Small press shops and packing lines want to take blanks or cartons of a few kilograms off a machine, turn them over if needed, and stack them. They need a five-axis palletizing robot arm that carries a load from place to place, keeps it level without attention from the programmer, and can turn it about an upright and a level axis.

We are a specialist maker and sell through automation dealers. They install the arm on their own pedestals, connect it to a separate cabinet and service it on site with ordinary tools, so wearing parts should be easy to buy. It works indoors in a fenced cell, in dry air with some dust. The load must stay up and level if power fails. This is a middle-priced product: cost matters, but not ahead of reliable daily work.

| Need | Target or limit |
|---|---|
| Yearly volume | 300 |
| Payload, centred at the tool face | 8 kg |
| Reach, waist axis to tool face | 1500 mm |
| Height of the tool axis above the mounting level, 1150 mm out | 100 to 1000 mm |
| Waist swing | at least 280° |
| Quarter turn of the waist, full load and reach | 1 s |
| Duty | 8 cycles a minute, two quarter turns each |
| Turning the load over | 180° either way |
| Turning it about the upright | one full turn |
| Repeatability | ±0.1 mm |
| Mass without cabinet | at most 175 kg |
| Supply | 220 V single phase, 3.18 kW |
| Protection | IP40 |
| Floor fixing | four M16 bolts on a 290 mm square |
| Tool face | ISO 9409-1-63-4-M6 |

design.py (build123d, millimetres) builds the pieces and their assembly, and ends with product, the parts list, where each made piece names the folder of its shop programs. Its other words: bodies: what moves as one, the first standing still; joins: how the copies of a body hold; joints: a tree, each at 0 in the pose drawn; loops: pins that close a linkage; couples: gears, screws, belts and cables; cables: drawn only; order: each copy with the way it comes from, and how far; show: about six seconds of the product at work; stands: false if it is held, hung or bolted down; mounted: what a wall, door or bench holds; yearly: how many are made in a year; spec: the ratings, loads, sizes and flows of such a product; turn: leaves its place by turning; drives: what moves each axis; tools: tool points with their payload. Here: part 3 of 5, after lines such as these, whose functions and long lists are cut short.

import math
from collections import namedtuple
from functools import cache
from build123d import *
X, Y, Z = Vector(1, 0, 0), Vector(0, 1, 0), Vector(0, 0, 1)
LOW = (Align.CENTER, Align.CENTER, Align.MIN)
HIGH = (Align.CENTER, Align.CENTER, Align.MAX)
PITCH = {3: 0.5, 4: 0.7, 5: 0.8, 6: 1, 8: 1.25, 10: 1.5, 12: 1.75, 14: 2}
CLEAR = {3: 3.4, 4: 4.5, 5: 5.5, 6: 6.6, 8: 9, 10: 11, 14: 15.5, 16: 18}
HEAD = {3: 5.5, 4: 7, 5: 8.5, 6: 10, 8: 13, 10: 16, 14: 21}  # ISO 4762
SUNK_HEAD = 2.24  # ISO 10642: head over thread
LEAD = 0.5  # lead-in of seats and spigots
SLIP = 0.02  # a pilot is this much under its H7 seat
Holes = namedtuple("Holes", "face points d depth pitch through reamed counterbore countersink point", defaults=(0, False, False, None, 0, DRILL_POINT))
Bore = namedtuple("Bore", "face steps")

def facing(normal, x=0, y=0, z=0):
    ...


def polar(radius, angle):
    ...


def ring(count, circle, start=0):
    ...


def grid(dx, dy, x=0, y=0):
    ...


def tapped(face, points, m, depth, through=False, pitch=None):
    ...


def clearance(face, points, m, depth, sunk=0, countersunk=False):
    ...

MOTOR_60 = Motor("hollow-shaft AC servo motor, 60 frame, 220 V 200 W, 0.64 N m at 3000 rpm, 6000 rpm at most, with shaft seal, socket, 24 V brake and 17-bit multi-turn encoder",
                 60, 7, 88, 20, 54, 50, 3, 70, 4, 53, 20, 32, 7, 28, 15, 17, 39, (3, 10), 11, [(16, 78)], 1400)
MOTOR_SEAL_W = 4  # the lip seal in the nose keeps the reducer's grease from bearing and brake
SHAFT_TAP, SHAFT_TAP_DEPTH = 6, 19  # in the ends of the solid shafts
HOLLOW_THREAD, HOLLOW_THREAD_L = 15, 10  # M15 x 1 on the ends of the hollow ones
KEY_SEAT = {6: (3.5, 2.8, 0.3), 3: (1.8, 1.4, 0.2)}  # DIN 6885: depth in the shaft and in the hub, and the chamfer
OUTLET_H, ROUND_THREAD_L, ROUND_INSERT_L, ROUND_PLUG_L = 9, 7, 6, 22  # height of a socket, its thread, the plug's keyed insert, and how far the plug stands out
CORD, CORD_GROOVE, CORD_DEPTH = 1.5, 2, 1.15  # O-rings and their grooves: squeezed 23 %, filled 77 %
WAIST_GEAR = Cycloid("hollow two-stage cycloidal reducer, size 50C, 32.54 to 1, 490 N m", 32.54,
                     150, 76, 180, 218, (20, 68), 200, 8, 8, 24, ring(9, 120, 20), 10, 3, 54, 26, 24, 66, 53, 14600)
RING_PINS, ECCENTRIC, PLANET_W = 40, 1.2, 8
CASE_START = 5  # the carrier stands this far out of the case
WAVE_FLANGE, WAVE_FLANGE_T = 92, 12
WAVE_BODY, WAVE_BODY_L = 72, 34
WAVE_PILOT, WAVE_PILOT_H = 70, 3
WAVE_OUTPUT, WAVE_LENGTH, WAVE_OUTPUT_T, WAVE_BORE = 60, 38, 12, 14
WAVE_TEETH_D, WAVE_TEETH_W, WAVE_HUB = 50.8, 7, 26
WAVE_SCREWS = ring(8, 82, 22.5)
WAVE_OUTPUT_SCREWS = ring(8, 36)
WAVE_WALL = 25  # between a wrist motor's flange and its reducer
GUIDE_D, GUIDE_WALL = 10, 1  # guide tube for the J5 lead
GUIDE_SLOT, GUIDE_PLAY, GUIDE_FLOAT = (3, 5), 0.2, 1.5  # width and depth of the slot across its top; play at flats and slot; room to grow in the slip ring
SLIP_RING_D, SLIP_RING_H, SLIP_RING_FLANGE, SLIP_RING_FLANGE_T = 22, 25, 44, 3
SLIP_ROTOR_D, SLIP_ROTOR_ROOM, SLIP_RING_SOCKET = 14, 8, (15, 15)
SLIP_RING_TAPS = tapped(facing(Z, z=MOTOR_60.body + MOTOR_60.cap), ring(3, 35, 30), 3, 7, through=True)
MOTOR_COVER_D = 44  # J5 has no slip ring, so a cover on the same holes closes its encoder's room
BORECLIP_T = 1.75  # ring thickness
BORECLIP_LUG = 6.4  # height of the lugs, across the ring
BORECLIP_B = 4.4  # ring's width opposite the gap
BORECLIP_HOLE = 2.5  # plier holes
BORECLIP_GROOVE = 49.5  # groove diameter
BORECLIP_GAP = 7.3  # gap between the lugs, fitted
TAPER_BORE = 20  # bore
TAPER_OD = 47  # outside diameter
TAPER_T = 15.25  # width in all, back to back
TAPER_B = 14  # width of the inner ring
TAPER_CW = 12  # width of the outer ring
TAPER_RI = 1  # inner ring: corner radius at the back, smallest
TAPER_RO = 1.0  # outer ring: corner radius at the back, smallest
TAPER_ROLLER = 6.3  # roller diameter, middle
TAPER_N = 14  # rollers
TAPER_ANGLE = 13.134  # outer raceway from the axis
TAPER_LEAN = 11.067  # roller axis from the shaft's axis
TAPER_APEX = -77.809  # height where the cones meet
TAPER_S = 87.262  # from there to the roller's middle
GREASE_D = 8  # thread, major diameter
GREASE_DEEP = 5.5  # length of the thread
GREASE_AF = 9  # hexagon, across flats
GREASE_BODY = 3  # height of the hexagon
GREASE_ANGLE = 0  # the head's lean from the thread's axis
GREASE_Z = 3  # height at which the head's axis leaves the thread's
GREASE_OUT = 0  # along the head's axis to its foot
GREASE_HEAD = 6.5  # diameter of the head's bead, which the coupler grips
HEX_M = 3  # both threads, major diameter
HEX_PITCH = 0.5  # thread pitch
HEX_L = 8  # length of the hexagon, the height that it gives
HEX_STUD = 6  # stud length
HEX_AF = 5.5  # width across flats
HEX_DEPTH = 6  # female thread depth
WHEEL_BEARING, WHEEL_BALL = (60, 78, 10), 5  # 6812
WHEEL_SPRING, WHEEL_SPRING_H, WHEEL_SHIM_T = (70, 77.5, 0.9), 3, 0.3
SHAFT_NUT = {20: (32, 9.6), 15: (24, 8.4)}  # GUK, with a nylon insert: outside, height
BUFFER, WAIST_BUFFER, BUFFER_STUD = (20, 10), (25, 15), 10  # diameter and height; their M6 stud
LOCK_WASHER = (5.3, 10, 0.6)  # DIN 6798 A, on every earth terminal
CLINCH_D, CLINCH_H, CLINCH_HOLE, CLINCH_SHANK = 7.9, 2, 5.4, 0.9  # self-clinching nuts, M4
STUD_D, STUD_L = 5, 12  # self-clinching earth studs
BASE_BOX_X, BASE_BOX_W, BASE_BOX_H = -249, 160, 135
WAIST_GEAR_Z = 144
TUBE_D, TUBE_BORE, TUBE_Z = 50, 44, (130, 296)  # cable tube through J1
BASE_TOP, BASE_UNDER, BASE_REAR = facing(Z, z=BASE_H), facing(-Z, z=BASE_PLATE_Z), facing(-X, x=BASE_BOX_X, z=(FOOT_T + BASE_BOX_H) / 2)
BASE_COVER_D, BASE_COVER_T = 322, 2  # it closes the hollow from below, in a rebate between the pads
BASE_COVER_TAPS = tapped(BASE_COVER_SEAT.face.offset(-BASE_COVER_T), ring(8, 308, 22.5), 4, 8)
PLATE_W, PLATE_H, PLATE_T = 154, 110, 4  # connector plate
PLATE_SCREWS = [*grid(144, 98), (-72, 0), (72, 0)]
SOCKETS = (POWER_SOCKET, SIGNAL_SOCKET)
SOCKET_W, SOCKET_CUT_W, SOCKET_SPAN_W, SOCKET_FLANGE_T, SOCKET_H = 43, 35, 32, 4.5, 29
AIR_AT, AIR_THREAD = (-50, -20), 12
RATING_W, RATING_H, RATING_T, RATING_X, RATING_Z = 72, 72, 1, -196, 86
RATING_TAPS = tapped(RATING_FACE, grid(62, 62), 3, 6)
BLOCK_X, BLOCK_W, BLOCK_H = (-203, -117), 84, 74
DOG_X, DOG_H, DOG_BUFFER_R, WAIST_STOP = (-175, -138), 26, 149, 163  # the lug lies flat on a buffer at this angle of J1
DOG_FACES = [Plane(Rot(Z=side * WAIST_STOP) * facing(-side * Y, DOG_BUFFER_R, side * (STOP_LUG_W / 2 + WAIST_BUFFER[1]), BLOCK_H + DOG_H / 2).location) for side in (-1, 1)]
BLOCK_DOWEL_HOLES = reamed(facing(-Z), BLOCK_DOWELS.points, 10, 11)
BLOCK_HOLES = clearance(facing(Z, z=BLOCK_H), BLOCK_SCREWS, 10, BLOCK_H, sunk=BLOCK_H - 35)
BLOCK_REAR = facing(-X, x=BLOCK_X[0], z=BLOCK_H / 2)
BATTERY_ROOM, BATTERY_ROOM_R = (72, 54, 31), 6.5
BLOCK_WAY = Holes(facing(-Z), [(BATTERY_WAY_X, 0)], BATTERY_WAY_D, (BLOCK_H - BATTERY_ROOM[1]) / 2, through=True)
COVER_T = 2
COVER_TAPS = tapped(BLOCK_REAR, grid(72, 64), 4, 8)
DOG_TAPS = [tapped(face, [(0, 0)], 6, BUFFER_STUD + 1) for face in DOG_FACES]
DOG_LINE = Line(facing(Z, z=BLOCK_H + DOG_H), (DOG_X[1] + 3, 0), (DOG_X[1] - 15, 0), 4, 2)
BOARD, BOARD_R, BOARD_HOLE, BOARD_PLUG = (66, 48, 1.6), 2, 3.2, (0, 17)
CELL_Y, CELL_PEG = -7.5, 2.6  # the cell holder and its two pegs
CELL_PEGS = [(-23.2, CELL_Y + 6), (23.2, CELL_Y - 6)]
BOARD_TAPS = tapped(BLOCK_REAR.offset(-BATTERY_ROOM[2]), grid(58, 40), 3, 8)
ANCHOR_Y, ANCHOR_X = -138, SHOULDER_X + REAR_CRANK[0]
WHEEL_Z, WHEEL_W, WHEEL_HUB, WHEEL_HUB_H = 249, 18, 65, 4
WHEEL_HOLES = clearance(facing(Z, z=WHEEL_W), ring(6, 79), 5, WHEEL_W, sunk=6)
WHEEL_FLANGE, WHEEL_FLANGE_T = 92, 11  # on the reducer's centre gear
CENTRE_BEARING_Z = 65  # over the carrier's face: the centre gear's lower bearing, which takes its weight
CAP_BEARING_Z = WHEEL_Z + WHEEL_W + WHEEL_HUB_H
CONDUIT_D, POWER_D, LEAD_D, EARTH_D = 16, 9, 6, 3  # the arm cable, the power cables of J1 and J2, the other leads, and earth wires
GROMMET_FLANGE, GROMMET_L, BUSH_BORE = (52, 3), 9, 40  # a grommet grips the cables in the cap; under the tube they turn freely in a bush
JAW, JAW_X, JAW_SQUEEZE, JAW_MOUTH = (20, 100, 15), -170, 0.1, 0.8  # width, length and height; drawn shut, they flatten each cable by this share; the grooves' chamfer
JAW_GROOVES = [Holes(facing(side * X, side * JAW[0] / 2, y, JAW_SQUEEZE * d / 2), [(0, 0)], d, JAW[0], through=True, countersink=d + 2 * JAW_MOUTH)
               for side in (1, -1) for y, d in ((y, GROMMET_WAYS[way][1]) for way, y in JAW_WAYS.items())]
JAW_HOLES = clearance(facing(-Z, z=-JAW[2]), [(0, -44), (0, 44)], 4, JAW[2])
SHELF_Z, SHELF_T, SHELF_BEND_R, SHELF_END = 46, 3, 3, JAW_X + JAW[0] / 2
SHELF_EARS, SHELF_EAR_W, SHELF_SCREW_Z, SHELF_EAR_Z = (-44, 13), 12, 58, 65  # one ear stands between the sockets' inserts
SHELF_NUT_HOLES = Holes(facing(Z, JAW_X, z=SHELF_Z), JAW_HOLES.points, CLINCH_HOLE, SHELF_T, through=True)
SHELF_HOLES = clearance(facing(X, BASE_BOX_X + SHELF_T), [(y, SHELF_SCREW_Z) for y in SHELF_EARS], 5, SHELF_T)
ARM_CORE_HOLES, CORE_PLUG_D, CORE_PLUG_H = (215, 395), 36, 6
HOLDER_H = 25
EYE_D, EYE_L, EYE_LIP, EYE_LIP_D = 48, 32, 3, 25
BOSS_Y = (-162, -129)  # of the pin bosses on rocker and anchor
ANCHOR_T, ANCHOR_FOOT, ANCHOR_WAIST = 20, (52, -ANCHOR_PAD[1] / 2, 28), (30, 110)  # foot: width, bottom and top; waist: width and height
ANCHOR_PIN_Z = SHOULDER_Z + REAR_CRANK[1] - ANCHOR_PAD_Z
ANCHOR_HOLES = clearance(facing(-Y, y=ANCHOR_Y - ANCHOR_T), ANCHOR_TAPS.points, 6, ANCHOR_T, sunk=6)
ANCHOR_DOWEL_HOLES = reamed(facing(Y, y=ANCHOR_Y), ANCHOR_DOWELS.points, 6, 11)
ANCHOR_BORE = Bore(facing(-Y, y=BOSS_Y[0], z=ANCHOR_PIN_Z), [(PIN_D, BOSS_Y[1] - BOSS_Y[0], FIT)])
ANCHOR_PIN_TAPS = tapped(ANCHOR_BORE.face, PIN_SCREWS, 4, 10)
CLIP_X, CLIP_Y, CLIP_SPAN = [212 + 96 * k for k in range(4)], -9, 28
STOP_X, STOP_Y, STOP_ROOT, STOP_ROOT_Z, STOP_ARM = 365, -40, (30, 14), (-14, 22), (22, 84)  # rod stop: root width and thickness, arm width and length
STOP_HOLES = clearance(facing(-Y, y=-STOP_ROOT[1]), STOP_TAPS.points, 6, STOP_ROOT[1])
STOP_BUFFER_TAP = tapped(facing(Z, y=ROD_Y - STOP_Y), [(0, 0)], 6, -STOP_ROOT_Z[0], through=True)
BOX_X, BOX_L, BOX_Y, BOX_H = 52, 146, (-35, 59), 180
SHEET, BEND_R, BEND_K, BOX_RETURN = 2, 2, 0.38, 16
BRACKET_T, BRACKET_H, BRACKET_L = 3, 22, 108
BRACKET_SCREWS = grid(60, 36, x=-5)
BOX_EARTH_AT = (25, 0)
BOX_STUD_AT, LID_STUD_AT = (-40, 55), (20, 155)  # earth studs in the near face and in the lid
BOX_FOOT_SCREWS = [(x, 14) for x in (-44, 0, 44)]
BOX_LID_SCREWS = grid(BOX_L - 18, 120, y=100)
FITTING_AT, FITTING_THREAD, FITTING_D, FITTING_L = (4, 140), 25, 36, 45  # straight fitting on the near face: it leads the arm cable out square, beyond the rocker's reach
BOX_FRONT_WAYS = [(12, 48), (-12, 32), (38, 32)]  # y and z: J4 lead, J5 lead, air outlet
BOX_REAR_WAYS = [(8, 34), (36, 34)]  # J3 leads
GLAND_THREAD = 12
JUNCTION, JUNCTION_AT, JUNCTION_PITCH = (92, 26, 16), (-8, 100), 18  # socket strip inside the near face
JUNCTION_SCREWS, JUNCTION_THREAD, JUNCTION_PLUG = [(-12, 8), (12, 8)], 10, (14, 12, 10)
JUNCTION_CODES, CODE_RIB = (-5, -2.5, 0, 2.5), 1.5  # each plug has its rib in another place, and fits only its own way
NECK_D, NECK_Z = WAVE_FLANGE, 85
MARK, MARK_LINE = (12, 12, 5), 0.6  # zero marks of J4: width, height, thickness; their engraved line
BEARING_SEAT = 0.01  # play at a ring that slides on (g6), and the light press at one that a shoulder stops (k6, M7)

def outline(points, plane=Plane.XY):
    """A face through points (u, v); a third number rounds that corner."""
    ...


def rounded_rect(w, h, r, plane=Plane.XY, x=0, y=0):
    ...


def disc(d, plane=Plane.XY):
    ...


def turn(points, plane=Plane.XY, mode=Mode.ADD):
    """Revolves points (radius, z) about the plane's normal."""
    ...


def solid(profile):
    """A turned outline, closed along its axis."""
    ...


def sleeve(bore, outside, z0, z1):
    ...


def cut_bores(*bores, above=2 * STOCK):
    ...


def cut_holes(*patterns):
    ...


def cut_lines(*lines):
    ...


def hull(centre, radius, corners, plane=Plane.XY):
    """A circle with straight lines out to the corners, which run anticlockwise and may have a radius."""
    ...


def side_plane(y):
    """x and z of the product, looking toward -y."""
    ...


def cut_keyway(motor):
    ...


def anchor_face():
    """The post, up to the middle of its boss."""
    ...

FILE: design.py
def make_rod_anchor():
    with BuildPart() as anchor:
        extrude(side_plane(ANCHOR_Y) * anchor_face(), amount=ANCHOR_T, dir=-Y)
        turn(solid([(EYE_D / 2, BOSS_Y[0]), (EYE_D / 2, BOSS_Y[1])]), facing(Y, z=ANCHOR_PIN_Z))
        fillet([e for e in anchor.edges().filter_by(Axis.Y) if ANCHOR_PIN_Z - EYE_D / 2 < e.center().Z < ANCHOR_PIN_Z - 5], 12)
        cut_bores(ANCHOR_BORE)
        cut_holes(ANCHOR_HOLES, ANCHOR_DOWEL_HOLES, ANCHOR_PIN_TAPS)
    return anchor.part


def dog_face():
    """A wedge, whose sides face the turret's lug."""
    at, normal = DOG_FACES[1].origin, DOG_FACES[1].z_dir
    far = [(x, at.Y - (x - at.X) * normal.X / normal.Y, 3) for x in DOG_X]
    return outline([*far, *((x, -y, r) for x, y, r in far[::-1])])


def make_stop_block():
    with BuildPart() as block:
        extrude(rounded_rect(BLOCK_X[1] - BLOCK_X[0], BLOCK_W, 0.5, x=sum(BLOCK_X) / 2), amount=BLOCK_H)
        extrude(Pos(Z * BLOCK_H) * dog_face(), amount=DOG_H)
        extrude(rounded_rect(*BATTERY_ROOM[:2], BATTERY_ROOM_R, BLOCK_REAR), amount=-BATTERY_ROOM[2], mode=Mode.SUBTRACT)
        cut_lines(DOG_LINE)
        cut_holes(BLOCK_HOLES, BLOCK_DOWEL_HOLES, BLOCK_WAY, COVER_TAPS, BOARD_TAPS, *DOG_TAPS)
    return block.part


def make_rod_stop():
    low, high = STOP_ROOT_Z
    with BuildPart() as stop:
        extrude(outline([(-STOP_ROOT[0] / 2, 0), (STOP_ROOT[0] / 2, 0), (STOP_ROOT[0] / 2, -STOP_ROOT[1]), (STOP_ARM[0] / 2, -STOP_ARM[1], 6),
                         (-STOP_ARM[0] / 2, -STOP_ARM[1], 6), (-STOP_ROOT[0] / 2, -STOP_ROOT[1])], facing(Z, z=low)), amount=-low)
        Box(*STOP_ROOT, high, align=(Align.CENTER, Align.MAX, Align.MIN))
        cut_holes(STOP_HOLES, STOP_BUFFER_TAP)
    return stop.part


def make_clamp_jaw():
    """Its grooved face lies on z = 0."""
    with BuildPart() as jaw:
        Box(*JAW, align=HIGH)
        cut_holes(*JAW_GROOVES, JAW_HOLES)
    return jaw.part


MARK_HOLE = clearance(facing(X, NECK_D / 2 + MARK[2]), [(0, 0)], 3, MARK[2])


def make_zero_mark():
    """About the J4 axis; its hollow back keeps it square."""
    width, height, thick = MARK
    with BuildPart() as mark:
        with Locations((NECK_D / 2 + thick, 0)):
            Box(2 * thick, width, height - 1, align=(Align.MAX, Align.CENTER, Align.CENTER))
            Box(MARK_LINE, 1, height, mode=Mode.SUBTRACT)
        Cylinder(NECK_D / 2, height, mode=Mode.SUBTRACT)
        cut_holes(MARK_HOLE)
    return mark.part


# ---------------------------------------------------------------- sheet pieces

TOP = facing(Z, z=PLATE_T)
PLATE_HOLES = clearance(TOP, PLATE_SCREWS, 5, PLATE_T)
SOCKET_TAPS = tapped(TOP, [p for s in SOCKETS for p in grid(SOCKET_SPAN_W, s.span, *s.at)], 4, PLATE_T, through=True)
SHELF_TAPS = tapped(TOP, [(y, BASE_REAR.origin.Z - z) for y, z in SHELF_HOLES.points], 5, PLATE_T, through=True)


def connector_plate_face():
    with BuildSketch() as plate:
        RectangleRounded(PLATE_W, PLATE_H, 5)
        for socket in SOCKETS:
            with Locations(socket.at):
                RectangleRounded(SOCKET_CUT_W, socket.cut, 2, mode=Mode.SUBTRACT)
        with Locations(AIR_AT):
            Circle(AIR_THREAD / 2 + 0.25, mode=Mode.SUBTRACT)
    return plate.face()


def make_connector_plate():
    with BuildPart() as plate:
        extrude(connector_plate_face(), amount=PLATE_T)
        cut_holes(PLATE_HOLES, SOCKET_TAPS, SHELF_TAPS)
    return plate.part


SHELF_R = SHELF_BEND_R + SHELF_T
SHELF_START = BASE_BOX_X + SHELF_R + SHELF_T  # between the ears it stops short of their bend


def make_clamp_shelf():
    x, t, under = BASE_BOX_X, SHELF_T, SHELF_Z - SHELF_T
    ear = [(x, SHELF_EAR_Z), (x, under, SHELF_R), (SHELF_END, under), (SHELF_END, SHELF_Z), (x + t, SHELF_Z, SHELF_BEND_R), (x + t, SHELF_EAR_Z)]
    with BuildPart() as shelf:
        with Locations((SHELF_END, 0, SHELF_Z)):
            Box(SHELF_END - SHELF_START, JAW[1], t, align=(Align.MAX, Align.CENTER, Align.MAX))
        for y in SHELF_EARS:
            extrude(outline(ear, side_plane(y)), amount=SHELF_EAR_W / 2, both=True)
        cut_holes(SHELF_HOLES, SHELF_NUT_HOLES)
    return shelf.part


def round_cover_face(d, taps):
    with BuildSketch() as cover:
        Circle(d / 2)
        with Locations(*taps.points):
            Circle(CLEAR[taps.d] / 2, mode=Mode.SUBTRACT)
    return cover.face()


def make_base_cover():
    with BuildPart() as cover:
        extrude(round_cover_face(BASE_COVER_D, BASE_COVER_TAPS), amount=BASE_COVER_T)
    return cover.part


def make_motor_cover():
    with BuildPart() as cover:
        extrude(round_cover_face(MOTOR_COVER_D, SLIP_RING_TAPS), amount=COVER_T)
    return cover.part


def screwed_face(w, h, r, points, m):
    with BuildSketch() as plate:
        RectangleRounded(w, h, r)
        with Locations(*points):
            Circle(CLEAR[m] / 2, mode=Mode.SUBTRACT)
    return plate.face()


def make_rating_plate():
    with BuildPart() as plate:
        extrude(screwed_face(RATING_W, RATING_H, 3, RATING_TAPS.points, 3), amount=RATING_T)
    return plate.part


def make_battery_cover():
    with BuildPart() as cover:
        extrude(screwed_face(BLOCK_W - 1, BLOCK_H - 1, 3, COVER_TAPS.points, 4), amount=COVER_T)
    return cover.part


def make_battery_board():
    with BuildPart() as board:
        extrude(rounded_rect(*BOARD[:2], BOARD_R), amount=BOARD[2])
        with Locations(*BOARD_TAPS.points):
            Hole(BOARD_HOLE / 2)
        with Locations(*CELL_PEGS):
            Hole(CELL_PEG / 2)
    return board.part


OUTER_R = BEND_R + SHEET
BOX_NEAR, BOX_FRONT, BOX_REAR = facing(-Y, y=BOX_Y[0]), facing(X, BOX_L / 2), Plane((-BOX_L / 2, 0, 0), x_dir=-Y, z_dir=-X)
BOX_WALL_Z, BOX_WALL_H = SHEET + 0.2, BOX_H - SHEET - 0.2  # the walls stand between floor and roof
BOX_JUNCTION_SCREWS = [(JUNCTION_AT[0] + x, JUNCTION_AT[1] + z) for x, z in JUNCTION_SCREWS]
BOX_FAR = Plane((0, BOX_Y[1], 0), x_dir=-X, z_dir=Y)
BOX_NUT_HOLES = Holes(BOX_FAR, BOX_LID_SCREWS, CLINCH_HOLE, SHEET, through=True)
BOX_STUD_HOLE, LID_STUD_HOLE = (Holes(face, [at], STUD_D, SHEET, through=True) for face, at in ((BOX_NEAR, BOX_STUD_AT), (BOX_FAR.offset(SHEET), LID_STUD_AT)))
BRACKET_Y, BRACKET_Z = (BOX_Y[0] + SHEET, BOX_Y[1]), SHEET + BRACKET_T  # it lies on the box's floor
BRACKET_HOLES = clearance(facing(Z, z=BRACKET_Z), [*BRACKET_SCREWS, BOX_EARTH_AT], 5, BRACKET_Z)
LID_SEAL = (4, 3)  # width and free height of the foam strip that closes the lid's bend
BRACKET_NUT_HOLES = [Holes(face, BOX_FOOT_SCREWS, CLINCH_HOLE, BRACKET_T, through=True) for face in (facing(-Y, y=BRACKET_Y[0]), BOX_FAR)]


def sheet_holes(face, points, d):
    return Holes(face, points, d, SHEET, through=True)


def make_elbow_box():
    """One strip: the near face, both ends, and two returns for the lid."""
    x, (near, far), t = BOX_L / 2, BOX_Y, SHEET
    with BuildPart() as box:
        walls = outline([(BOX_RETURN - x, far), (-x, far, OUTER_R), (-x, near, OUTER_R), (x, near, OUTER_R), (x, far, OUTER_R), (x - BOX_RETURN, far), (x - BOX_RETURN, far - t),
                         (x - t, far - t, BEND_R), (x - t, near + t, BEND_R), (t - x, near + t, BEND_R), (t - x, far - t, BEND_R), (BOX_RETURN - x, far - t)], facing(Z, z=BOX_WALL_Z))
        extrude(walls, amount=BOX_WALL_H - BOX_WALL_Z)
        with Locations((0, far, BOX_WALL_H)):  # room for the lid's bend
            Box(2 * BOX_L, 2 * OUTER_R, 2 * BEND_R, mode=Mode.SUBTRACT)
        cut_holes(sheet_holes(BOX_NEAR, [FITTING_AT], FITTING_THREAD + 0.5), sheet_holes(BOX_NEAR, BOX_FOOT_SCREWS + BOX_JUNCTION_SCREWS, CLEAR[4]), BOX_NUT_HOLES, BOX_STUD_HOLE,
                  sheet_holes(BOX_FRONT, BOX_FRONT_WAYS, GLAND_THREAD + 0.5), sheet_holes(BOX_REAR, [(-y, z) for y, z in BOX_REAR_WAYS], GLAND_THREAD + 0.5))
    return box.part


def make_box_lid():
    """The far side and the roof."""
    (near, far), t = BOX_Y, SHEET
    with BuildPart() as lid:
        angle = outline([(far, BOX_WALL_Z), (far + t, BOX_WALL_Z), (far + t, BOX_H, OUTER_R), (near, BOX_H), (near, BOX_H - t), (far, BOX_H - t, BEND_R)], Plane.YZ)
        extrude(angle, amount=BOX_L / 2, both=True)
        fillet(lid.edges().filter_by(Axis.Z).group_by(Axis.Y)[0], OUTER_R)
        cut_holes(sheet_holes(BOX_FAR.offset(t), BOX_LID_SCREWS + BOX_FOOT_SCREWS, CLEAR[4]), LID_STUD_HOLE)
    return lid.part


def make_lid_seal():
    (width, height), far, roof = LID_SEAL, BOX_Y[1], BOX_H - SHEET
    with BuildPart() as strip:
        extrude(outline([(far - width, roof - height), (far, roof - height), (far, roof, BEND_R), (far - width, roof)], Plane.YZ), amount=BOX_L / 2, both=True)
    return strip.part


def make_box_floor():
    """It reaches under all four walls."""
    near, far = BOX_Y[0], BOX_Y[1] + SHEET
    with BuildPart() as floor:
        extrude(rounded_rect(BOX_L, far - near, OUTER_R, y=(near + far) / 2), amount=SHEET)
        cut_holes(BRACKET_HOLES)
    return floor.part


BRACKET_R = BEND_R + BRACKET_T


def make_box_bracket():
    (near, far), t = BRACKET_Y, BRACKET_T
    with BuildPart() as bracket:
        channel = outline([(near, BRACKET_H), (near, SHEET, BRACKET_R), (far, SHEET, BRACKET_R), (far, BRACKET_H), (far - t, BRACKET_H), (far - t, BRACKET_Z, BEND_R),
                           (near + t, BRACKET_Z, BEND_R), (near + t, BRACKET_H)], Plane.YZ)
        extrude(channel, amount=BRACKET_L / 2, both=True)
        cut_holes(BRACKET_HOLES, *BRACKET_NUT_HOLES)
    return bracket.part


# ---------------------------------------------------------------- bought: servo motors, with their inside as such motors have it


def shields(m):
    """Where the stator's room begins and ends."""
    return m.bearing_w + 6, round(0.68 * m.body)


def outlets(m):
    """The mouths of its sockets."""
    return [facing(X, m.frame / 2 + OUTLET_H, z=z) for _, z in m.sockets]


def insert_face(d, play, plane):
    """The keyed insert of a round plug with this thread."""
    r = d / 2 - 2 + play
    return disc(2 * r, plane).cut(rounded_rect(2 - 2 * play, 3, 0.3, plane, y=r))


def add_round_socket(d, mouth, height=OUTLET_H):
    turn(solid([(d / 2, 0), (d / 2, -ROUND_THREAD_L), (d / 2 + 1.5, -ROUND_THREAD_L), (d / 2 + 1.5, -height - 1)]), mouth)
    extrude(insert_face(d, 0.1, mouth), amount=-ROUND_INSERT_L, mode=Mode.SUBTRACT)


def make_round_plug(d):
    # Its coupling nut is drawn in one with its body
    r, nut = d / 2, 1 - ROUND_THREAD_L
    with BuildPart() as plug:
        turn([(0, 0), (r, 0), (r, nut), (r + 2.5, nut), (r + 2.5, 5), (r + 0.5, 5), (r + 0.5, 14), (r - 2, ROUND_PLUG_L), (0, ROUND_PLUG_L)])
        extrude(insert_face(d, 0, Plane.XY), amount=LEAD - ROUND_INSERT_L)
    return plug.part


def cord_circle(m):
    return m.pilot + 5


def key_seat(m):
    return Plane((m.shaft / 2 - KEY_SEAT[m.key[0]][0], 0, -(m.collar + m.shaft_end - (HOLLOW_THREAD_L if m.bore else 0)) / 2), x_dir=Z, z_dir=X)


def make_motor_frame(m):
    front, rear = shields(m)
    corner, room = m.circle / 2 / math.sqrt(2), HEAD[m.screw] / 2 + 1.2
    with BuildPart() as frame:
        extrude(rounded_rect(m.frame, m.frame, m.frame / 12), amount=m.body)
        turn(solid([(m.pilot / 2 - LEAD, -m.pilot_h), ((m.pilot - SLIP) / 2, LEAD - m.pilot_h), ((m.pilot - SLIP) / 2, 1)]))
        for x, y in grid(2 * (corner + room), 2 * (corner + room)):  # room for screws and key
            extrude(rounded_rect(4 * room, 4 * room, room, facing(Z, x, y, m.flange)), amount=m.body, mode=Mode.SUBTRACT)
        with Locations((0, 0, m.flange + 3)), PolarLocations(m.frame / 2, 4), GridLocations(0, 0.38 * m.frame, 1, 2):  # two flutes along each side
            Box(m.frame / 22, m.frame / 22, m.body, align=LOW, mode=Mode.SUBTRACT)
        with BuildSketch(Plane.XY.offset(m.flange + 2), Plane.XY.offset(rear + m.bearing_w - 1)):  # seams of the end shields
            Rectangle(2 * m.frame, 2 * m.frame)
            Rectangle(m.frame - 1.6, m.frame - 1.6, mode=Mode.SUBTRACT)
        extrude(amount=1.5, mode=Mode.SUBTRACT)
        with Locations((0, 0, m.flange + 6)), PolarLocations(m.frame / 2, 4), GridLocations(0, 0.095 * m.frame, 1, 7):  # a row of pockets in the front shield
            Box(m.frame / 22, m.frame / 22, m.frame / 16, align=LOW, mode=Mode.SUBTRACT)
        for (d, _), mouth in zip(m.sockets, outlets(m)):
            add_round_socket(d, mouth)
        turn(solid([(m.seal / 2, -m.pilot_h), (m.seal / 2, MOTOR_SEAL_W - m.pilot_h), (m.journal / 2 + 1, MOTOR_SEAL_W - m.pilot_h), (m.journal / 2 + 1, 2), (m.bearing / 2, 2),
                    (m.bearing / 2, front), (m.stator / 2, front), (m.stator / 2, rear),
                    (m.bearing / 2, rear), (m.bearing / 2, rear + m.bearing_w), (m.stator / 2, rear + m.bearing_w), (m.stator / 2, m.body)]), mode=Mode.SUBTRACT)
        turn(sleeve(cord_circle(m) - CORD_GROOVE, cord_circle(m) + CORD_GROOVE, 0, CORD_DEPTH), mode=Mode.SUBTRACT)
        cut_holes(clearance(facing(Z, z=m.flange), ring(4, m.circle, 45), m.screw, m.flange))
    return frame.part


def make_motor_cap(m):
    r, top, roof, head = m.cap_d / 2, m.body + m.cap, max(SLIP_RING_TAPS.depth, m.cap / 5), m.cap_d / 14
    with BuildPart() as cap:
        turn([(m.bore / 2, top), (r, top, 3), (r, m.body + 3), (m.stator / 2 + 2, m.body + 3), (m.stator / 2 + 2, m.body), (r - 3, m.body), (r - 3, top - roof), (m.bore / 2, top - roof)])
        with Locations((0, 0, top - roof + 2)), PolarLocations(r - head / 2 - 0.5, 4, 45):  # its four screws lie in notches; they are drawn in one with it
            Cylinder(0.8 * head, roof, align=LOW, mode=Mode.SUBTRACT)
            Cylinder(head / 2, 0.6 * head, align=LOW)
        if m.bore:
            cut_holes(SLIP_RING_TAPS)
    return cap.part


def make_motor_stator(m):
    (front, rear), r, bore = shields(m), m.stator / 2, 0.3 * m.stator
    with BuildPart() as stator:  # laminations between two winding heads
        turn([(bore, front + 8), (bore + 2, front + 8), (bore + 2, front + 1, 2), (r - 2, front + 1, 2), (r - 2, front + 8), (r, front + 8),
              (r, rear - 8), (r - 2, rear - 8), (r - 2, rear - 1, 2), (bore + 2, rear - 1, 2), (bore + 2, rear - 8), (bore, rear - 8)])
    return stator.part


def brake_disc_z(m):
    return shields(m)[1] + m.bearing_w + 5


def make_motor_rotor(m):
    (front, rear), j, magnets, s = shields(m), m.journal / 2, 0.3 * m.stator - 0.5, (m.shaft - SLIP) / 2
    step, brake = HOLLOW_THREAD_L - m.shaft_end + 0.2, brake_disc_z(m)
    end = [(HOLLOW_THREAD / 2, -m.shaft_end), (HOLLOW_THREAD / 2, step), (s, step)] if m.bore else [(s - LEAD, -m.shaft_end), (s, LEAD - m.shaft_end)]
    with BuildPart() as rotor:  # shaft, magnets, brake disc and code disc
        turn([(m.bore / 2, -m.shaft_end), *end, (s, -m.collar), (j, -m.collar), (j, m.bearing_w + 2), (j + 2, m.bearing_w + 2), (j + 2, front + 8), (magnets, front + 8),
              (magnets, rear - 8), (j + 2, rear - 8), (j + 2, rear), (j, rear), (j, brake), (0.38 * m.stator, brake), (0.38 * m.stator, brake + 3), (j, brake + 3),
              (j, m.body + 4), (0.35 * m.cap_d, m.body + 4), (0.35 * m.cap_d, m.body + 6), (m.bore / 2, m.body + 6)])
        with BuildSketch(key_seat(m)):
            SlotOverall(m.key[1], m.key[0])
        extrude(amount=m.key[0], mode=Mode.SUBTRACT)
        if not m.bore:
            cut_holes(tapped(facing(-Z, z=-m.shaft_end), [(0, 0)], SHAFT_TAP, SHAFT_TAP_DEPTH))
    return rotor.part


def make_motor_bearing(m):
    with BuildPart() as bearing:
        turn([(m.journal / 2 + 0.03, 0), (m.bearing / 2, 0), (m.bearing / 2, m.bearing_w), (m.journal / 2 + 0.03, m.bearing_w)])
    return bearing.part


def make_motor_brake(m):
    r, bore, z, slot = m.stator / 2, m.journal / 2 + 1, brake_disc_z(m), 0.38 * m.stator + 1
    with BuildPart() as brake:  # drawn released
        turn([(bore, z - 4), (r, z - 4), (r, m.body - 1), (bore, m.body - 1), (bore, z + 3.2), (slot, z + 3.2), (slot, z - 0.2), (bore, z - 0.2)])
    return brake.part


def make_motor_encoder(m):
    with BuildPart() as board:
        turn(sleeve(m.bore + 2, m.cap_d - 6, m.body + 8, m.body + 9.6))
        with Locations((0, 0, m.body + 9.6)), PolarLocations(0.3 * m.cap_d, 3):
            Box(7, 10, 2, align=LOW)
    return board.part


def make_o_ring(circle):
    with BuildPart() as cord:
        Torus(circle / 2, CORD / 2)
    return cord.part


def make_key(m):
    width, length = m.key
    with BuildPart() as key:
        with BuildSketch():
            SlotOverall(length, width)
        extrude(amount=width)
        chamfer(key.faces().sort_by(Axis.Z)[0].edges() + key.faces().sort_by(Axis.Z)[-1].edges(), KEY_SEAT[width][2])
    return key.part


# ---------------------------------------------------------------- bought: cycloidal reducers. The lobes stand just clear of the pins and the spur teeth are left off

REAR_PLATE, MAIN_BEARING_W = 14, 10


def disc_zone(g):
    """Where the two discs begin, and their thickness."""
    thick = (g.length - REAR_PLATE - g.plate - 3) / 2
    return (g.plate + 1, g.plate + 2 + thick), thick


def crank_points(g, shift=0):
    return ring(g.cranks, 2 * g.crank_r, 90 * (3 - g.cranks) + shift * 180 / g.cranks)


def ring_pin_d(g):
    return round(g.body / 14) / 2

def make_cycloid_case(g):
    (z0, z1), r, race, pins = g.flange_z, (g.body - SLIP) / 2, g.body / 2 - 5, g.body / 2 - 8
    low, high = g.plate - 1, g.length - REAR_PLATE + 1
    with BuildPart() as case:
        turn([(race, CASE_START), (r, CASE_START), (r, z0), (g.flange / 2 - LEAD, z0), (g.flange / 2, z0 + LEAD), (g.flange / 2, z1 - LEAD), (g.flange / 2 - LEAD, z1), (r, z1),
              (r, g.length - LEAD), (r - LEAD, g.length), (race, g.length), (race, high), (pins, high), (pins, low), (race, low)])
        turn(sleeve(g.body - 2 * CORD_DEPTH, g.body + 1, z1 + 4 - CORD_GROOVE / 2, z1 + 4 + CORD_GROOVE / 2), mode=Mode.SUBTRACT)
        with Locations((0, 0, low + 1)), PolarLocations(pins, RING_PINS):
            Cylinder(ring_pin_d(g) / 2, high - low - 2, align=LOW)
        cut_holes(Holes(facing(-Z, z=z0 + 2), ring(g.count, g.circle), CLEAR[g.screw], z1 - z0 - 2, through=True))
    return case.part


def make_cycloid_carrier(g):
    r, neck, rear = (g.carrier - SLIP) / 2, g.carrier / 2 - 6, g.length - REAR_PLATE
    with BuildPart() as carrier:
        turn([(g.bore / 2 * (g is WAIST_GEAR), 0), (r - LEAD, 0), (r, LEAD), (r, g.plate - MAIN_BEARING_W - 1), (neck, g.plate - MAIN_BEARING_W - 1), (neck, g.plate),
              (g.bore / 2 * (g is WAIST_GEAR), g.plate)])
        turn([(g.bore / 2, rear), (neck, rear), (neck, rear + MAIN_BEARING_W + 1), (r - 2, rear + MAIN_BEARING_W + 1), (r - 2, g.length), (g.bore / 2, g.length)])
        with Locations(*[(*p, g.plate) for p in crank_points(g, 1)]):
            Cylinder(g.post / 2, rear - g.plate, align=LOW)
        with Locations(*[(*p, g.plate - 10) for p in crank_points(g)]):
            Cylinder(g.crank / 4, g.length, align=LOW, mode=Mode.SUBTRACT)
        with Locations(*g.bolts):
            Cylinder(g.bolt / 2, g.plate - 2, align=LOW, mode=Mode.SUBTRACT)
        if g is WAIST_GEAR:
            cut_bores(Bore(facing(Z, z=g.length), [(WHEEL_BEARING[1], g.length - CENTRE_BEARING_Z), (WHEEL_BEARING[1] - 6, REAR_PLATE)]))
    return carrier.part


def make_cycloid_disc(g):
    lobes = RING_PINS - 1
    mean = g.body / 2 - 8 - ring_pin_d(g) / 2 - 2 * ECCENTRIC - 0.2
    wave = [polar(mean + ECCENTRIC * (0, 1, 0, -1)[k % 4], 90 * k / lobes) for k in range(4 * lobes + 1)]
    with BuildPart() as plate:
        with BuildSketch():
            with BuildLine():
                for k in range(0, 4 * lobes, 2):
                    ThreePointArc(*wave[k:k + 3])
            make_face()
            Circle(g.bore / 2 + 2, mode=Mode.SUBTRACT)
            with Locations(*crank_points(g)):
                Circle(g.crank / 2, mode=Mode.SUBTRACT)
            with Locations(*crank_points(g, 1)):
                Circle(g.post / 2 + ECCENTRIC + LEAD, mode=Mode.SUBTRACT)
        extrude(amount=disc_zone(g)[1])
    return plate.part


def make_cycloid_crank(g):
    levels, thick = disc_zone(g)
    with BuildPart() as crank:
        turn(solid([(g.crank / 4, g.plate - 10), (g.crank / 4, g.length + 1), (g.crank_r - g.pinion / 2 - 0.1, g.length + 1), (g.crank_r - g.pinion / 2 - 0.1, g.length + 1 + PLANET_W)]))
        with Locations((ECCENTRIC, 0, levels[0]), (-ECCENTRIC, 0, levels[1])):
            Cylinder(g.crank / 2, thick, align=LOW)
    return crank.part


def make_main_bearing(g):
    with BuildPart() as bearing:
        turn(sleeve(g.carrier - 11.94, g.body - 10, 0, MAIN_BEARING_W))
    return bearing.part


def make_input_gear(g, m, motor_z):
    """Keyed on the motor's shaft, whose flange lies at motor_z, and drawn up to its collar by an end screw."""
    collar, end, hub = motor_z - m.collar, motor_z - m.shaft_end - LEAD, m.shaft / 2 + 6
    with BuildPart() as gear:
        turn([(CLEAR[SHAFT_TAP] / 2, g.length + 1), (g.pinion / 2, g.length + 1), (g.pinion / 2, end - 5), (hub, end - 5), (hub, collar), (m.shaft / 2, collar),
              (m.shaft / 2, end), (CLEAR[SHAFT_TAP] / 2, end)])
        with Locations((0, 0, end)):
            Box(m.shaft / 2 + KEY_SEAT[m.key[0]][1], m.key[0], collar - end, align=(Align.MIN, Align.CENTER, Align.MIN), mode=Mode.SUBTRACT)
    return gear.part


CENTRE_GEAR_TAPS = tapped(facing(Z, z=WHEEL_Z - WAIST_GEAR_Z), WHEEL_HOLES.points, 5, WHEEL_FLANGE_T, through=True)


def make_centre_gear():
    g, seat, stem = WAIST_GEAR, WHEEL_Z - WAIST_GEAR_Z, (WHEEL_BEARING[0] + BEARING_SEAT) / 2
    top, shoulder = CAP_BEARING_Z + WHEEL_BEARING[2] - WAIST_GEAR_Z, CENTRE_BEARING_Z + WHEEL_BEARING[2]
    with BuildPart() as gear:
        turn([(g.bore / 2, CENTRE_BEARING_Z), (stem, CENTRE_BEARING_Z), (stem, shoulder), (stem + 2, shoulder), (stem + 2, g.length + 1), (g.pinion / 2, g.length + 1),
              (g.pinion / 2, seat - WHEEL_FLANGE_T), (WHEEL_FLANGE / 2, seat - WHEEL_FLANGE_T), (WHEEL_FLANGE / 2, seat),
              (stem, seat), (stem, top - LEAD), (stem - LEAD, top), (g.bore / 2, top)])
        cut_holes(CENTRE_GEAR_TAPS)
    return gear.part


# ---------------------------------------------------------------- bought: strain wave units; their fine teeth are drawn smooth

RACE_Z, RACE = 4 - WAVE_BODY_L, 2.6
CUP_Z, WAVE_CORD = WAVE_OUTPUT_T - WAVE_LENGTH, WAVE_PILOT + 3
WAVE_MARK_TAP = tapped(facing(X, WAVE_FLANGE / 2, z=-WAVE_FLANGE_T / 2), [(0, 0)], 3, 7)
WAVE_OUTPUT_TAPS = tapped(facing(-Z, z=-WAVE_LENGTH), WAVE_OUTPUT_SCREWS, 6, WAVE_OUTPUT_T, through=True)


def make_wave_case():
    r, teeth, pilot = WAVE_OUTPUT / 2 + 0.1, WAVE_TEETH_D / 2 + 0.05, (WAVE_PILOT - SLIP) / 2
    with BuildPart() as case:  # with the circular spline and the outer race
        turn([(teeth, WAVE_PILOT_H), (pilot - LEAD, WAVE_PILOT_H), (pilot, WAVE_PILOT_H - LEAD), (pilot, 0), (WAVE_FLANGE / 2, 0), (WAVE_FLANGE / 2, -WAVE_FLANGE_T),
              (WAVE_BODY / 2, -WAVE_FLANGE_T),
              (WAVE_BODY / 2, -WAVE_BODY_L), (r, -WAVE_BODY_L), (r, RACE_Z - RACE), (r + RACE, RACE_Z), (r, RACE_Z + RACE), (r, CUP_Z + 0.2), (teeth + 1.5, CUP_Z + 0.2),
              (teeth + 1.5, WAVE_PILOT_H - WAVE_TEETH_W), (teeth, WAVE_PILOT_H - WAVE_TEETH_W)])
        turn(sleeve(WAVE_CORD - CORD_GROOVE, WAVE_CORD + CORD_GROOVE, -CORD_DEPTH, 0), mode=Mode.SUBTRACT)
        cut_holes(Holes(facing(-Z, z=2 - WAVE_FLANGE_T), WAVE_SCREWS, CLEAR[5], WAVE_FLANGE_T - 2, through=True), WAVE_MARK_TAP)
    return case.part


def make_wave_output():
    r = (WAVE_OUTPUT - SLIP) / 2
    with BuildPart() as output:
        turn([(WAVE_BORE / 2 + LEAD, -WAVE_LENGTH), (r - LEAD, -WAVE_LENGTH), (r, LEAD - WAVE_LENGTH), (r, RACE_Z - RACE), (r - RACE, RACE_Z), (r, RACE_Z + RACE), (r, CUP_Z),
              (WAVE_BORE / 2, CUP_Z), (WAVE_BORE / 2, 1 - WAVE_LENGTH)])
        cut_holes(WAVE_OUTPUT_TAPS)
    return output.part


def make_wave_rollers():
    r = WAVE_OUTPUT / 2 + 0.1
    with BuildPart() as rollers:
        turn([(r, RACE_Z - RACE), (r + RACE, RACE_Z), (r, RACE_Z + RACE), (r - RACE, RACE_Z)])
    return rollers.part


def make_flexspline():
    r, wall = WAVE_TEETH_D / 2 - 0.1, 0.6
    with BuildPart() as cup:
        turn([(WAVE_BORE / 2 + 1, CUP_Z), (r, CUP_Z, 2), (r, WAVE_PILOT_H), (r - wall, WAVE_PILOT_H), (r - wall, CUP_Z + wall, 1.4), (16, CUP_Z + wall), (16, CUP_Z + 4),
              (WAVE_BORE / 2 + 1, CUP_Z + 4)])
    return cup.part


def make_wave_generator():
    m, r, low = MOTOR_60, WAVE_TEETH_D / 2 - 0.8, WAVE_PILOT_H - WAVE_TEETH_W
    with BuildPart() as cam:
        turn([(m.shaft / 2, low), (r, low), (r, WAVE_PILOT_H), (WAVE_HUB / 2, WAVE_PILOT_H), (WAVE_HUB / 2, WAVE_WALL - m.collar), (m.shaft / 2, WAVE_WALL - m.collar)])
        turn(sleeve(2 * r - 9, 2 * r - 3, low + 3.5, WAVE_PILOT_H), mode=Mode.SUBTRACT)
        with Locations((0, 0, low + 3.5)), PolarLocations(r - 3, 23):  # balls of the thin bearing
            Cylinder(1.8, 2.5, align=LOW)
        cut_keyway(m)
    return cam.part


# ---------------------------------------------------------------- bought: bearings, seals and fasteners


def make_ring(bore, outside, width):
    with BuildPart() as part:
        turn(sleeve(bore, outside, 0, width))
    return part.part


def bearing_rings(bore, outside, width):
    """Inner and outer ring of a ball bearing."""
    middle = bore + 0.32 * (outside - bore)
    return make_ring(bore, middle, width), make_ring(middle + 0.1, outside, width)


def wheel_bearing_rings():
    """The row of balls, drawn in one with the outer ring, runs in the inner ring's groove."""
    (bore, outside, width), (inner, outer) = WHEEL_BEARING, bearing_rings(*WHEEL_BEARING)
    with BuildPart() as grooved:
        add(inner)
        with Locations((0, 0, width / 2)):
            Torus((bore + outside) / 4, WHEEL_BALL / 2 + 0.05, mode=Mode.SUBTRACT)
    with BuildPart() as with_balls:
        add(outer)
        with Locations((0, 0, width / 2)):
            Torus((bore + outside) / 4, WHEEL_BALL / 2)
    return grooved.part, with_balls.part


def make_taper_outer_ring():
    slope = math.tan(math.radians(TAPER_ANGLE))
    with BuildPart() as ring:
        Cylinder(TAPER_OD / 2, TAPER_CW, align=(Align.CENTER, Align.CENTER, Align.MIN))
        fillet(ring.edges().filter_by(GeomType.CIRCLE).sort_by(Axis.Z)[0], TAPER_RO)
        Cone(0.04 - TAPER_APEX * slope, 0.04 + (TAPER_CW - TAPER_APEX) * slope, TAPER_CW, align=(Align.CENTER, Align.CENTER, Align.MIN), mode=Mode.SUBTRACT)
    return ring.part


def make_taper_inner_ring():
    half = math.radians(TAPER_ANGLE - TAPER_LEAN)  # the roller's own taper
    slope = math.tan(math.radians(TAPER_LEAN) - half)
    long = 0.68 * TAPER_B
    low, high = TAPER_T - 0.87 * TAPER_B, TAPER_T - 0.19 * TAPER_B  # the raceway lies between two ribs
    r_low, r_high = (low - TAPER_APEX) * slope + 0.05, (high - TAPER_APEX) * slope + 0.05
    cage = (TAPER_BORE + TAPER_OD) / 4 + 0.2 * TAPER_ROLLER
    flare = 0.41 * TAPER_B * math.tan(math.radians(TAPER_LEAN))
    with BuildPart() as ring:
        with Locations((0, 0, (low + high) / 2)):
            Cone(cage - flare, cage + flare, 0.82 * TAPER_B)
            Cone(cage - flare - 0.12 * TAPER_ROLLER, cage + flare - 0.12 * TAPER_ROLLER, 0.82 * TAPER_B, mode=Mode.SUBTRACT)
        with Locations(*[Rot(0, 0, 360 * k / TAPER_N) * Pos(0, 0, TAPER_APEX) * Rot(0, TAPER_LEAN, 0) * Pos(0, 0, TAPER_S) for k in range(TAPER_N)]):
            Cone((TAPER_S - long / 2) * math.tan(half), (TAPER_S + long / 2) * math.tan(half), long)
        with BuildSketch(Plane.XZ):
            Polygon((TAPER_BORE / 2, TAPER_T - TAPER_B), (r_low + 0.12 * TAPER_ROLLER, TAPER_T - TAPER_B), (r_low + 0.12 * TAPER_ROLLER, low), (r_low, low), (r_high, high),
                    (r_high + 0.35 * TAPER_ROLLER, high), (r_high + 0.35 * TAPER_ROLLER, TAPER_T), (TAPER_BORE / 2, TAPER_T), align=None)
        revolve(axis=Axis.Z)
        fillet(ring.edges().filter_by(GeomType.CIRCLE).group_by(Axis.Z)[-1].sort_by(SortBy.RADIUS)[0], TAPER_RI)
    return ring.part


def make_lip_seal(bore, outside, width):
    """The air side lies on z = 0."""
    r, h = bore / 2, (outside - bore) / 2
    with BuildPart() as seal:
        turn([(r + a * h, b * width) for a, b in ((0.2, 0), (0.93, 0), (1, 0.1), (1, 1), (0.72, 1), (0.72, 0.28), (0.4, 0.28), (0.4, 0.95), (0.22, 0.95), (0, 0.72), (0.2, 0.28))])
    return seal.part


def make_screw(m, length, head="cap"):
    """ISO 4762, ISO 7380 (button) or ISO 10642 (sunk)."""
    r, tip = m / 2, 0.6 * min(PITCH[m], 1)
    crown = {"cap": [(r, 0), (HEAD[m] / 2, 0), (HEAD[m] / 2, 0.9 * m), (HEAD[m] / 2 - 0.1 * m, m)],
             "button": [(r, 0), (0.9 * m + 0.2, 0), (0.9 * m + 0.2, 0.1 * m), (0.72 * m, 0.38 * m), (0.42 * m, 0.55 * m)],
             "sunk": [(r, r - SUNK_HEAD * r), (SUNK_HEAD * r, 0)]}[head]
    with BuildPart() as screw:
        turn(solid([(r - tip, -length), (r, tip - length), *crown]))
        with BuildSketch(Plane.XY.offset(crown[-1][1])):
            RegularPolygon((0.4 if head == "cap" else 0.31) * m, 6, major_radius=False)
        extrude(amount=-(0.55 if head == "cap" else 0.4) * m, mode=Mode.SUBTRACT)
    return screw.part


def add_hexagon(flats, z0, z1):
    with BuildSketch(Plane.XY.offset(z0)) as hexagon:
        RegularPolygon(flats / 2, 6, major_radius=False)
    extrude(hexagon.sketch, amount=z1 - z0)


def make_nut(m, flats, height, collar=0):
    with BuildPart() as nut:
        add_hexagon(flats, 0, height)
        Cylinder(flats / 2 - LEAD, height + collar, align=LOW)
        Hole(m / 2)
    return nut.part


def make_shaft_nut(m):
    """A slotted ring, and a collar that holds the nylon insert."""
    outside, height = SHAFT_NUT[m]
    with BuildPart() as nut:
        turn([(m / 2, 0), (outside / 2, 0), (outside / 2, height - 3), (m / 2 + 3, height - 3), (m / 2 + 3, height, 1), (m / 2, height)])
        with PolarLocations(outside / 2, 4):
            Box(outside - m - 6.5, 4, 3 * height, mode=Mode.SUBTRACT)
    return nut.part


def make_clinch_nut():
    with BuildPart() as nut:
        turn([(2, CLINCH_H), (CLINCH_D / 2, CLINCH_H), (CLINCH_D / 2, 0), (CLINCH_HOLE / 2, 0), (CLINCH_HOLE / 2, -CLINCH_SHANK), (2, -CLINCH_SHANK)])
    return nut.part


def make_earth_stud():
    with BuildPart() as stud:
        Cylinder(STUD_D / 2, STUD_L, align=LOW)
        chamfer(stud.edges().group_by(Axis.Z)[-1], 0.6)
    return stud.part


def make_lock_washer():
    """Its teeth are pressed flat."""
    bore, outside, thick = LOCK_WASHER
    with BuildPart() as washer:
        turn(sleeve(bore, outside, 0, thick))
        with PolarLocations(outside / 2, 12):
            Box(2, 0.5, 3 * thick, mode=Mode.SUBTRACT)
    return washer.part


def make_wheel_spring():
    """Three waves, at its working height."""
    bore, outside, thick = WHEEL_SPRING
    wave = (WHEEL_SPRING_H - thick) / 2
    edges = [Edge.make_spline([(*polar(d / 2, a), wave + polar(wave, 3 * a)[0]) for a in range(0, 360, 10)], periodic=True) for d in (bore, outside)]
    with BuildPart() as washer:
        extrude(Face.make_surface_from_curves(*edges), amount=thick, dir=Z)
    return washer.part


def make_boreclip_ring():
    outer = BORECLIP_GROOVE / 2  # it presses on the groove's floor
    reach, across = outer - BORECLIP_LUG + BORECLIP_HOLE, BORECLIP_GAP / 2 + BORECLIP_HOLE  # a plier hole from the middle of the ring, and of the gap
    swing = math.asin(across / reach)
    with BuildPart() as clip:
        with BuildSketch() as flat:
            Circle(outer + BORECLIP_B)
            with Locations((0, -0.2 * BORECLIP_B)):
                Circle(outer - 0.8 * BORECLIP_B, mode=Mode.SUBTRACT)  # off centre: the ring thins towards its lugs
            with Locations(Rot(Z=math.degrees(swing))), Locations((-BORECLIP_GAP / 4, -outer)):
                Rectangle(2 * BORECLIP_HOLE + BORECLIP_GAP / 2, 2 * BORECLIP_LUG)
            mirror(about=Plane.YZ)
            Circle(outer, mode=Mode.INTERSECT)
            Rectangle(BORECLIP_GAP, 2 * outer, align=(Align.CENTER, Align.MAX), mode=Mode.SUBTRACT)
            fillet(flat.vertices(), 0.2 * BORECLIP_B)
            with Locations(*[(side * across, -reach * math.cos(swing)) for side in (-1, 1)]):
                Circle(BORECLIP_HOLE / 2, mode=Mode.SUBTRACT)  # for the pliers
        extrude(amount=BORECLIP_T)
    return clip.part


def make_dowel(d, length):
    with BuildPart() as pin:
        Cylinder(d / 2, length, align=LOW)
        chamfer(pin.edges().filter_by(GeomType.CIRCLE), d / 10)
    return pin.part


def make_core_plug(d):
    with BuildPart() as plug:
        turn([(0, -CORE_PLUG_H), (d / 2 + 0.045, -CORE_PLUG_H, 1.5), (d / 2 + 0.045, 0), (d / 2 - 1, 0), (d / 2 - 1, 1 - CORE_PLUG_H), (0, 1 - CORE_PLUG_H)])
    return plug.part


def make_bore_plug(d):
    """A rubber cup with two barbs. Two of them keep the grease of J5 out of its hollow shaft and tool flange."""
    r, barb, wall = d / 2, 0.4, 1.8
    with BuildPart() as plug:
        turn([(0, -8), (r - 1, -8), (r + barb, -5.5), (r + barb, -4.5), (r, -4.5), (r + barb, -2), (r + barb, -1), (r, -1), (r, 0), (r - wall, 0), (r - wall, -6), (0, -6)])
    return plug.part


def make_screw_plug(d, length):
    with BuildPart() as plug:
        Cylinder(d / 2, length, align=HIGH)
        with BuildSketch():
            RegularPolygon(d / 4, 6, major_radius=False)
        extrude(amount=-length / 2, mode=Mode.SUBTRACT)
    return plug.part


def make_grease_nipple():
    lean = math.radians(GREASE_ANGLE)
    along = (math.sin(lean), 0, math.cos(lean))
    with BuildPart() as nipple:
        Cylinder(GREASE_D / 2, GREASE_DEEP, align=(Align.CENTER, Align.CENTER, Align.MAX))
        chamfer(nipple.edges().group_by(Axis.Z)[0], 0.6)
        with BuildSketch():
            RegularPolygon(GREASE_AF / 2, 6, major_radius=False, rotation=30)  # a flat faces +x
        extrude(amount=GREASE_BODY)
        with BuildSketch(Plane(origin=(0, 0, GREASE_Z), x_dir=(along[2], 0, -along[0]), z_dir=(0, -1, 0))):  # half the head
            f = GREASE_OUT
            Polygon((0, 0), (3, 0), (3, f), (2.45, f + 1.4), (2.45, f + 2.8), (GREASE_HEAD / 2, f + 3.8), (GREASE_HEAD / 2, f + 4.9), (1.6, f + 7.5), (0, f + 7.5), align=None)
        revolve(axis=Axis((0, 0, GREASE_Z), along))
        with Locations(Plane(origin=(0, 0, GREASE_Z), x_dir=(along[2], 0, -along[0]), z_dir=along).offset(GREASE_OUT + 7.5)):
            Cylinder(1, 1, mode=Mode.SUBTRACT)
            with Locations((0, 0, -0.9)):
                Sphere(0.9)  # the ball that closes it
        with Locations((0, 0, -GREASE_DEEP)):
            Cylinder(1.25, GREASE_DEEP + GREASE_Z, align=(Align.CENTER, Align.CENTER, Align.MIN), mode=Mode.SUBTRACT)
    return nipple.part


def make_buffer_stud(d, _):
    with BuildPart() as stud:
        turn(solid([(3, -BUFFER_STUD), (3, 0), (d / 2, 0), (d / 2, 1.5)]))
    return stud.part


def make_buffer_pad(d, height):
    with BuildPart() as pad:
        turn([(0, 1.5), (d / 2, 1.5), (d / 2 - 1.5, height, 1.2), (0, height)])
    return pad.part


def make_hex_standoff():
    up, down = (Align.CENTER, Align.CENTER, Align.MIN), (Align.CENTER, Align.CENTER, Align.MAX)
    with BuildPart() as standoff:
        Cylinder(0.59 * HEX_AF, HEX_L, align=up)
        chamfer(standoff.edges().filter_by(GeomType.CIRCLE), 0.08 * HEX_AF)  # turned ends, which cut the hexagon's corners
        with BuildSketch():
            RegularPolygon(HEX_AF / 2, 6, major_radius=False, rotation=30)
        extrude(amount=HEX_L, mode=Mode.INTERSECT)
        with Locations((0, 0, HEX_L)):
            Cylinder(HEX_M / 2, HEX_DEPTH, align=down, mode=Mode.SUBTRACT)  # female thread, at its major diameter
        Cylinder(HEX_M / 2 - 0.65 * HEX_PITCH, 1.5 * HEX_PITCH, align=down)  # undercut
        with Locations((0, 0, -1.5 * HEX_PITCH)):
            Cylinder(HEX_M / 2, HEX_STUD - 1.5 * HEX_PITCH, align=down)  # stud
        chamfer(standoff.edges().group_by(Axis.Z)[0], 0.6 * HEX_PITCH)
    return standoff.part


# ---------------------------------------------------------------- bought: what guides and joins the leads

GLAND_H, GLAND_L, BULKHEAD_H, BULKHEAD_L, AIR_D = 22, 8, 12, 16, 6
SOCKET_INSERT = 18


def make_gland():
    with BuildPart() as gland:
        turn(solid([(GLAND_THREAD / 2, -GLAND_L), (GLAND_THREAD / 2, 5.5), (8.3, 5.5), (8.3, 16), (6, GLAND_H)]))
        add_hexagon(15, 0, 3.5)
        Hole(3.6)
    return gland.part


def make_grommet(ways):
    (flange, thick), r = GROMMET_FLANGE, TUBE_BORE / 2 + 0.3
    with BuildPart() as grommet:
        turn(solid([(r - 1, -GROMMET_L), (r, 2 - GROMMET_L), (r, 0), (flange / 2, 0), (flange / 2, thick, 2)]))
        for at, d in ways:
            with Locations(at):
                Hole(d / 2)
    return grommet.part


SLIP_RING_MOUTH = facing(Y, y=SLIP_RING_D / 2 + OUTLET_H, z=SLIP_RING_SOCKET[1])
SLIP_RING_HOLES = clearance(facing(Z, z=SLIP_RING_FLANGE_T), SLIP_RING_TAPS.points, 3, SLIP_RING_FLANGE_T)


def make_slip_ring_stator():
    with BuildPart() as stator:
        turn(solid([(SLIP_RING_FLANGE / 2, 0), (SLIP_RING_FLANGE / 2, SLIP_RING_FLANGE_T), (SLIP_RING_D / 2, SLIP_RING_FLANGE_T), (SLIP_RING_D / 2, SLIP_RING_H, 2)]))
        add_round_socket(SLIP_RING_SOCKET[0], SLIP_RING_MOUTH, OUTLET_H + SLIP_RING_D / 4)
        Cylinder(SLIP_ROTOR_D / 2 + 0.05, SLIP_RING_H - 2, align=LOW, mode=Mode.SUBTRACT)
        cut_holes(SLIP_RING_HOLES)
    return stator.part


def make_slip_ring_rotor():
    r, (slot, slot_depth) = (GUIDE_D + GUIDE_PLAY) / 2, GUIDE_SLOT
    with BuildPart() as rotor:
        turn([(r + LEAD, 0.5), (SLIP_ROTOR_D / 2, 0.5), (SLIP_ROTOR_D / 2, SLIP_RING_H - 2.2), (0, SLIP_RING_H - 2.2), (0, SLIP_ROTOR_ROOM), (r, SLIP_ROTOR_ROOM), (r, 0.5 + LEAD)])
        with Locations((0, 0, SLIP_ROTOR_ROOM)), PolarLocations(GUIDE_D / 2, 2):  # the dogs
            Box(2 * GUIDE_WALL, slot - GUIDE_PLAY, slot_depth, align=HIGH)
    return rotor.part


def make_air_bulkhead():
    with BuildPart() as union:
        turn(solid([(AIR_THREAD / 2, -BULKHEAD_L), (AIR_THREAD / 2, BULKHEAD_H - 2), (4.5, BULKHEAD_H - 2), (4.5, BULKHEAD_H)]))
        add_hexagon(17, 0, 6)
        Hole(AIR_D / 2 + 0.1)
    return union.part


def make_conduit_fitting():
    """The thread points down; the cord grip is in its cap nut."""
    r, grip = FITTING_D / 2, FITTING_L - 20
    with BuildPart() as fitting:
        turn([(CONDUIT_D / 2 + 1, -10), (FITTING_THREAD / 2, -10), (FITTING_THREAD / 2, 0), (r + 5, 0), (r + 5, 4), (r, 4), (r, grip - 3), (r - 3, grip - 3), (r - 3, grip), (r - 2, grip),
              (r - 2, FITTING_L - 6), (r - 6, FITTING_L), (CONDUIT_D / 2 + 1, FITTING_L), (CONDUIT_D / 2, FITTING_L - 3), (CONDUIT_D / 2, grip), (CONDUIT_D / 2 + 1, grip)])
        add_hexagon(FITTING_D + 3, 4, 10)
        with Locations((0, 0, 10)), PolarLocations(r, 10):  # grip ribs on the body
            Cylinder(2, grip - 15, align=LOW)
        with Locations((0, 0, grip + 1)), PolarLocations(r - 2.5, 10):  # and on the cap nut
            Cylinder(1.8, FITTING_L - grip - 8, align=LOW)
    return fitting.part


def make_conduit_holder():
    # Its two shells and their screw are drawn as one ring
    with BuildPart() as holder:
        add_hexagon(13, 0, HOLDER_H - CONDUIT_D / 2 - 4)
        turn(solid([(3, -8), (3, HOLDER_H - CONDUIT_D / 2 - 1)]))
        turn(sleeve(CONDUIT_D + 0.4, CONDUIT_D + 4.4, -6, 6), facing(Y, z=HOLDER_H))
    return holder.part


def make_saddle_clip():
    w, t, end = LEAD_D + 1, 1, CLIP_SPAN / 2 + 5
    with BuildPart() as clip:
        strap = outline([(-end, 0), (-w, 0), (-w, w, 3), (w, w, 3), (w, 0), (end, 0), (end, t), (w + t, t), (w + t, w + t, 4), (-w - t, w + t, 4), (-w - t, t), (-end, t)], Plane.YZ)
        extrude(strap, amount=5, both=True)
        with Locations((0, -CLIP_SPAN / 2), (0, CLIP_SPAN / 2)):
            Hole(CLEAR[4] / 2)
    return clip.part


def make_base_socket(s):
    columns, rows = s.contacts
    with BuildPart() as socket:
        extrude(rounded_rect(SOCKET_W, s.flange, 4), amount=SOCKET_FLANGE_T)
        extrude(rounded_rect(SOCKET_W, s.body, 5), amount=SOCKET_H)
        extrude(rounded_rect(SOCKET_CUT_W - 1, s.cut - 7, 3), amount=-SOCKET_INSERT)
        extrude(rounded_rect(SOCKET_CUT_W, s.cut - 4, 3, facing(Z, z=SOCKET_H)), amount=-12, mode=Mode.SUBTRACT)
        with Locations((0, 0, SOCKET_H - 12)):
            with GridLocations((SOCKET_CUT_W - 7) / columns, 7, columns, rows):
                Cylinder(0.8, 8, align=LOW) if s.male else Hole(1.5, 8)
            with Locations((0, s.cut / 2 - 2)):  # its key
                Box(4, 4, 10, align=LOW)
        with Locations(*grid(SOCKET_SPAN_W, s.span)):
            Hole(CLEAR[4] / 2)
    return socket.part


JUNCTION_WAYS = [(k * JUNCTION_PITCH, -3) for k in (-2, -1, 1, 2)]  # the arm cable is wired in between them


def make_junction():
    with BuildPart() as strip:
        Box(*JUNCTION, align=LOW)
        for (x, y), code in zip(JUNCTION_WAYS, JUNCTION_CODES):
            with Locations((x, y, JUNCTION[2])):
                add(make_junction_plug(code), mode=Mode.SUBTRACT)
        with Locations(*JUNCTION_SCREWS):
            Cylinder(2, JUNCTION_THREAD, align=LOW, mode=Mode.SUBTRACT)
    return strip.part


def plug_face(code):
    """One corner is cut off as a key, and a rib codes it."""
    w, h, rib = JUNCTION_PLUG[0] / 2, JUNCTION_PLUG[1] / 2, CODE_RIB / 2
    return outline([(-w, -h), (w, -h), (w, h - 3), (w - 3, h), (code + rib, h), (code + rib, h + CODE_RIB), (code - rib, h + CODE_RIB), (code - rib, h), (-w, h)])


def make_junction_plug(code):
    w = JUNCTION_PLUG[1] / 2
    with BuildPart() as plug:
        extrude(plug_face(code), amount=JUNCTION_PLUG[2], both=True)
        extrude(outline([(1 - w, -7), (-w, -7), (-w - 0.7, -4), (1 - w, -4)], Plane.YZ), amount=3, both=True)  # its latch
    return plug.part


def make_earth_terminal():
    with BuildPart() as lug:
        extrude(hull((0, 0), 5, [(16, -2.5), (16, 2.5)]), amount=1, dir=Z)
        turn(solid([(2.4, 9), (2.4, 17)]), facing(X, z=2.5))
        Hole(2.65)
    return lug.part
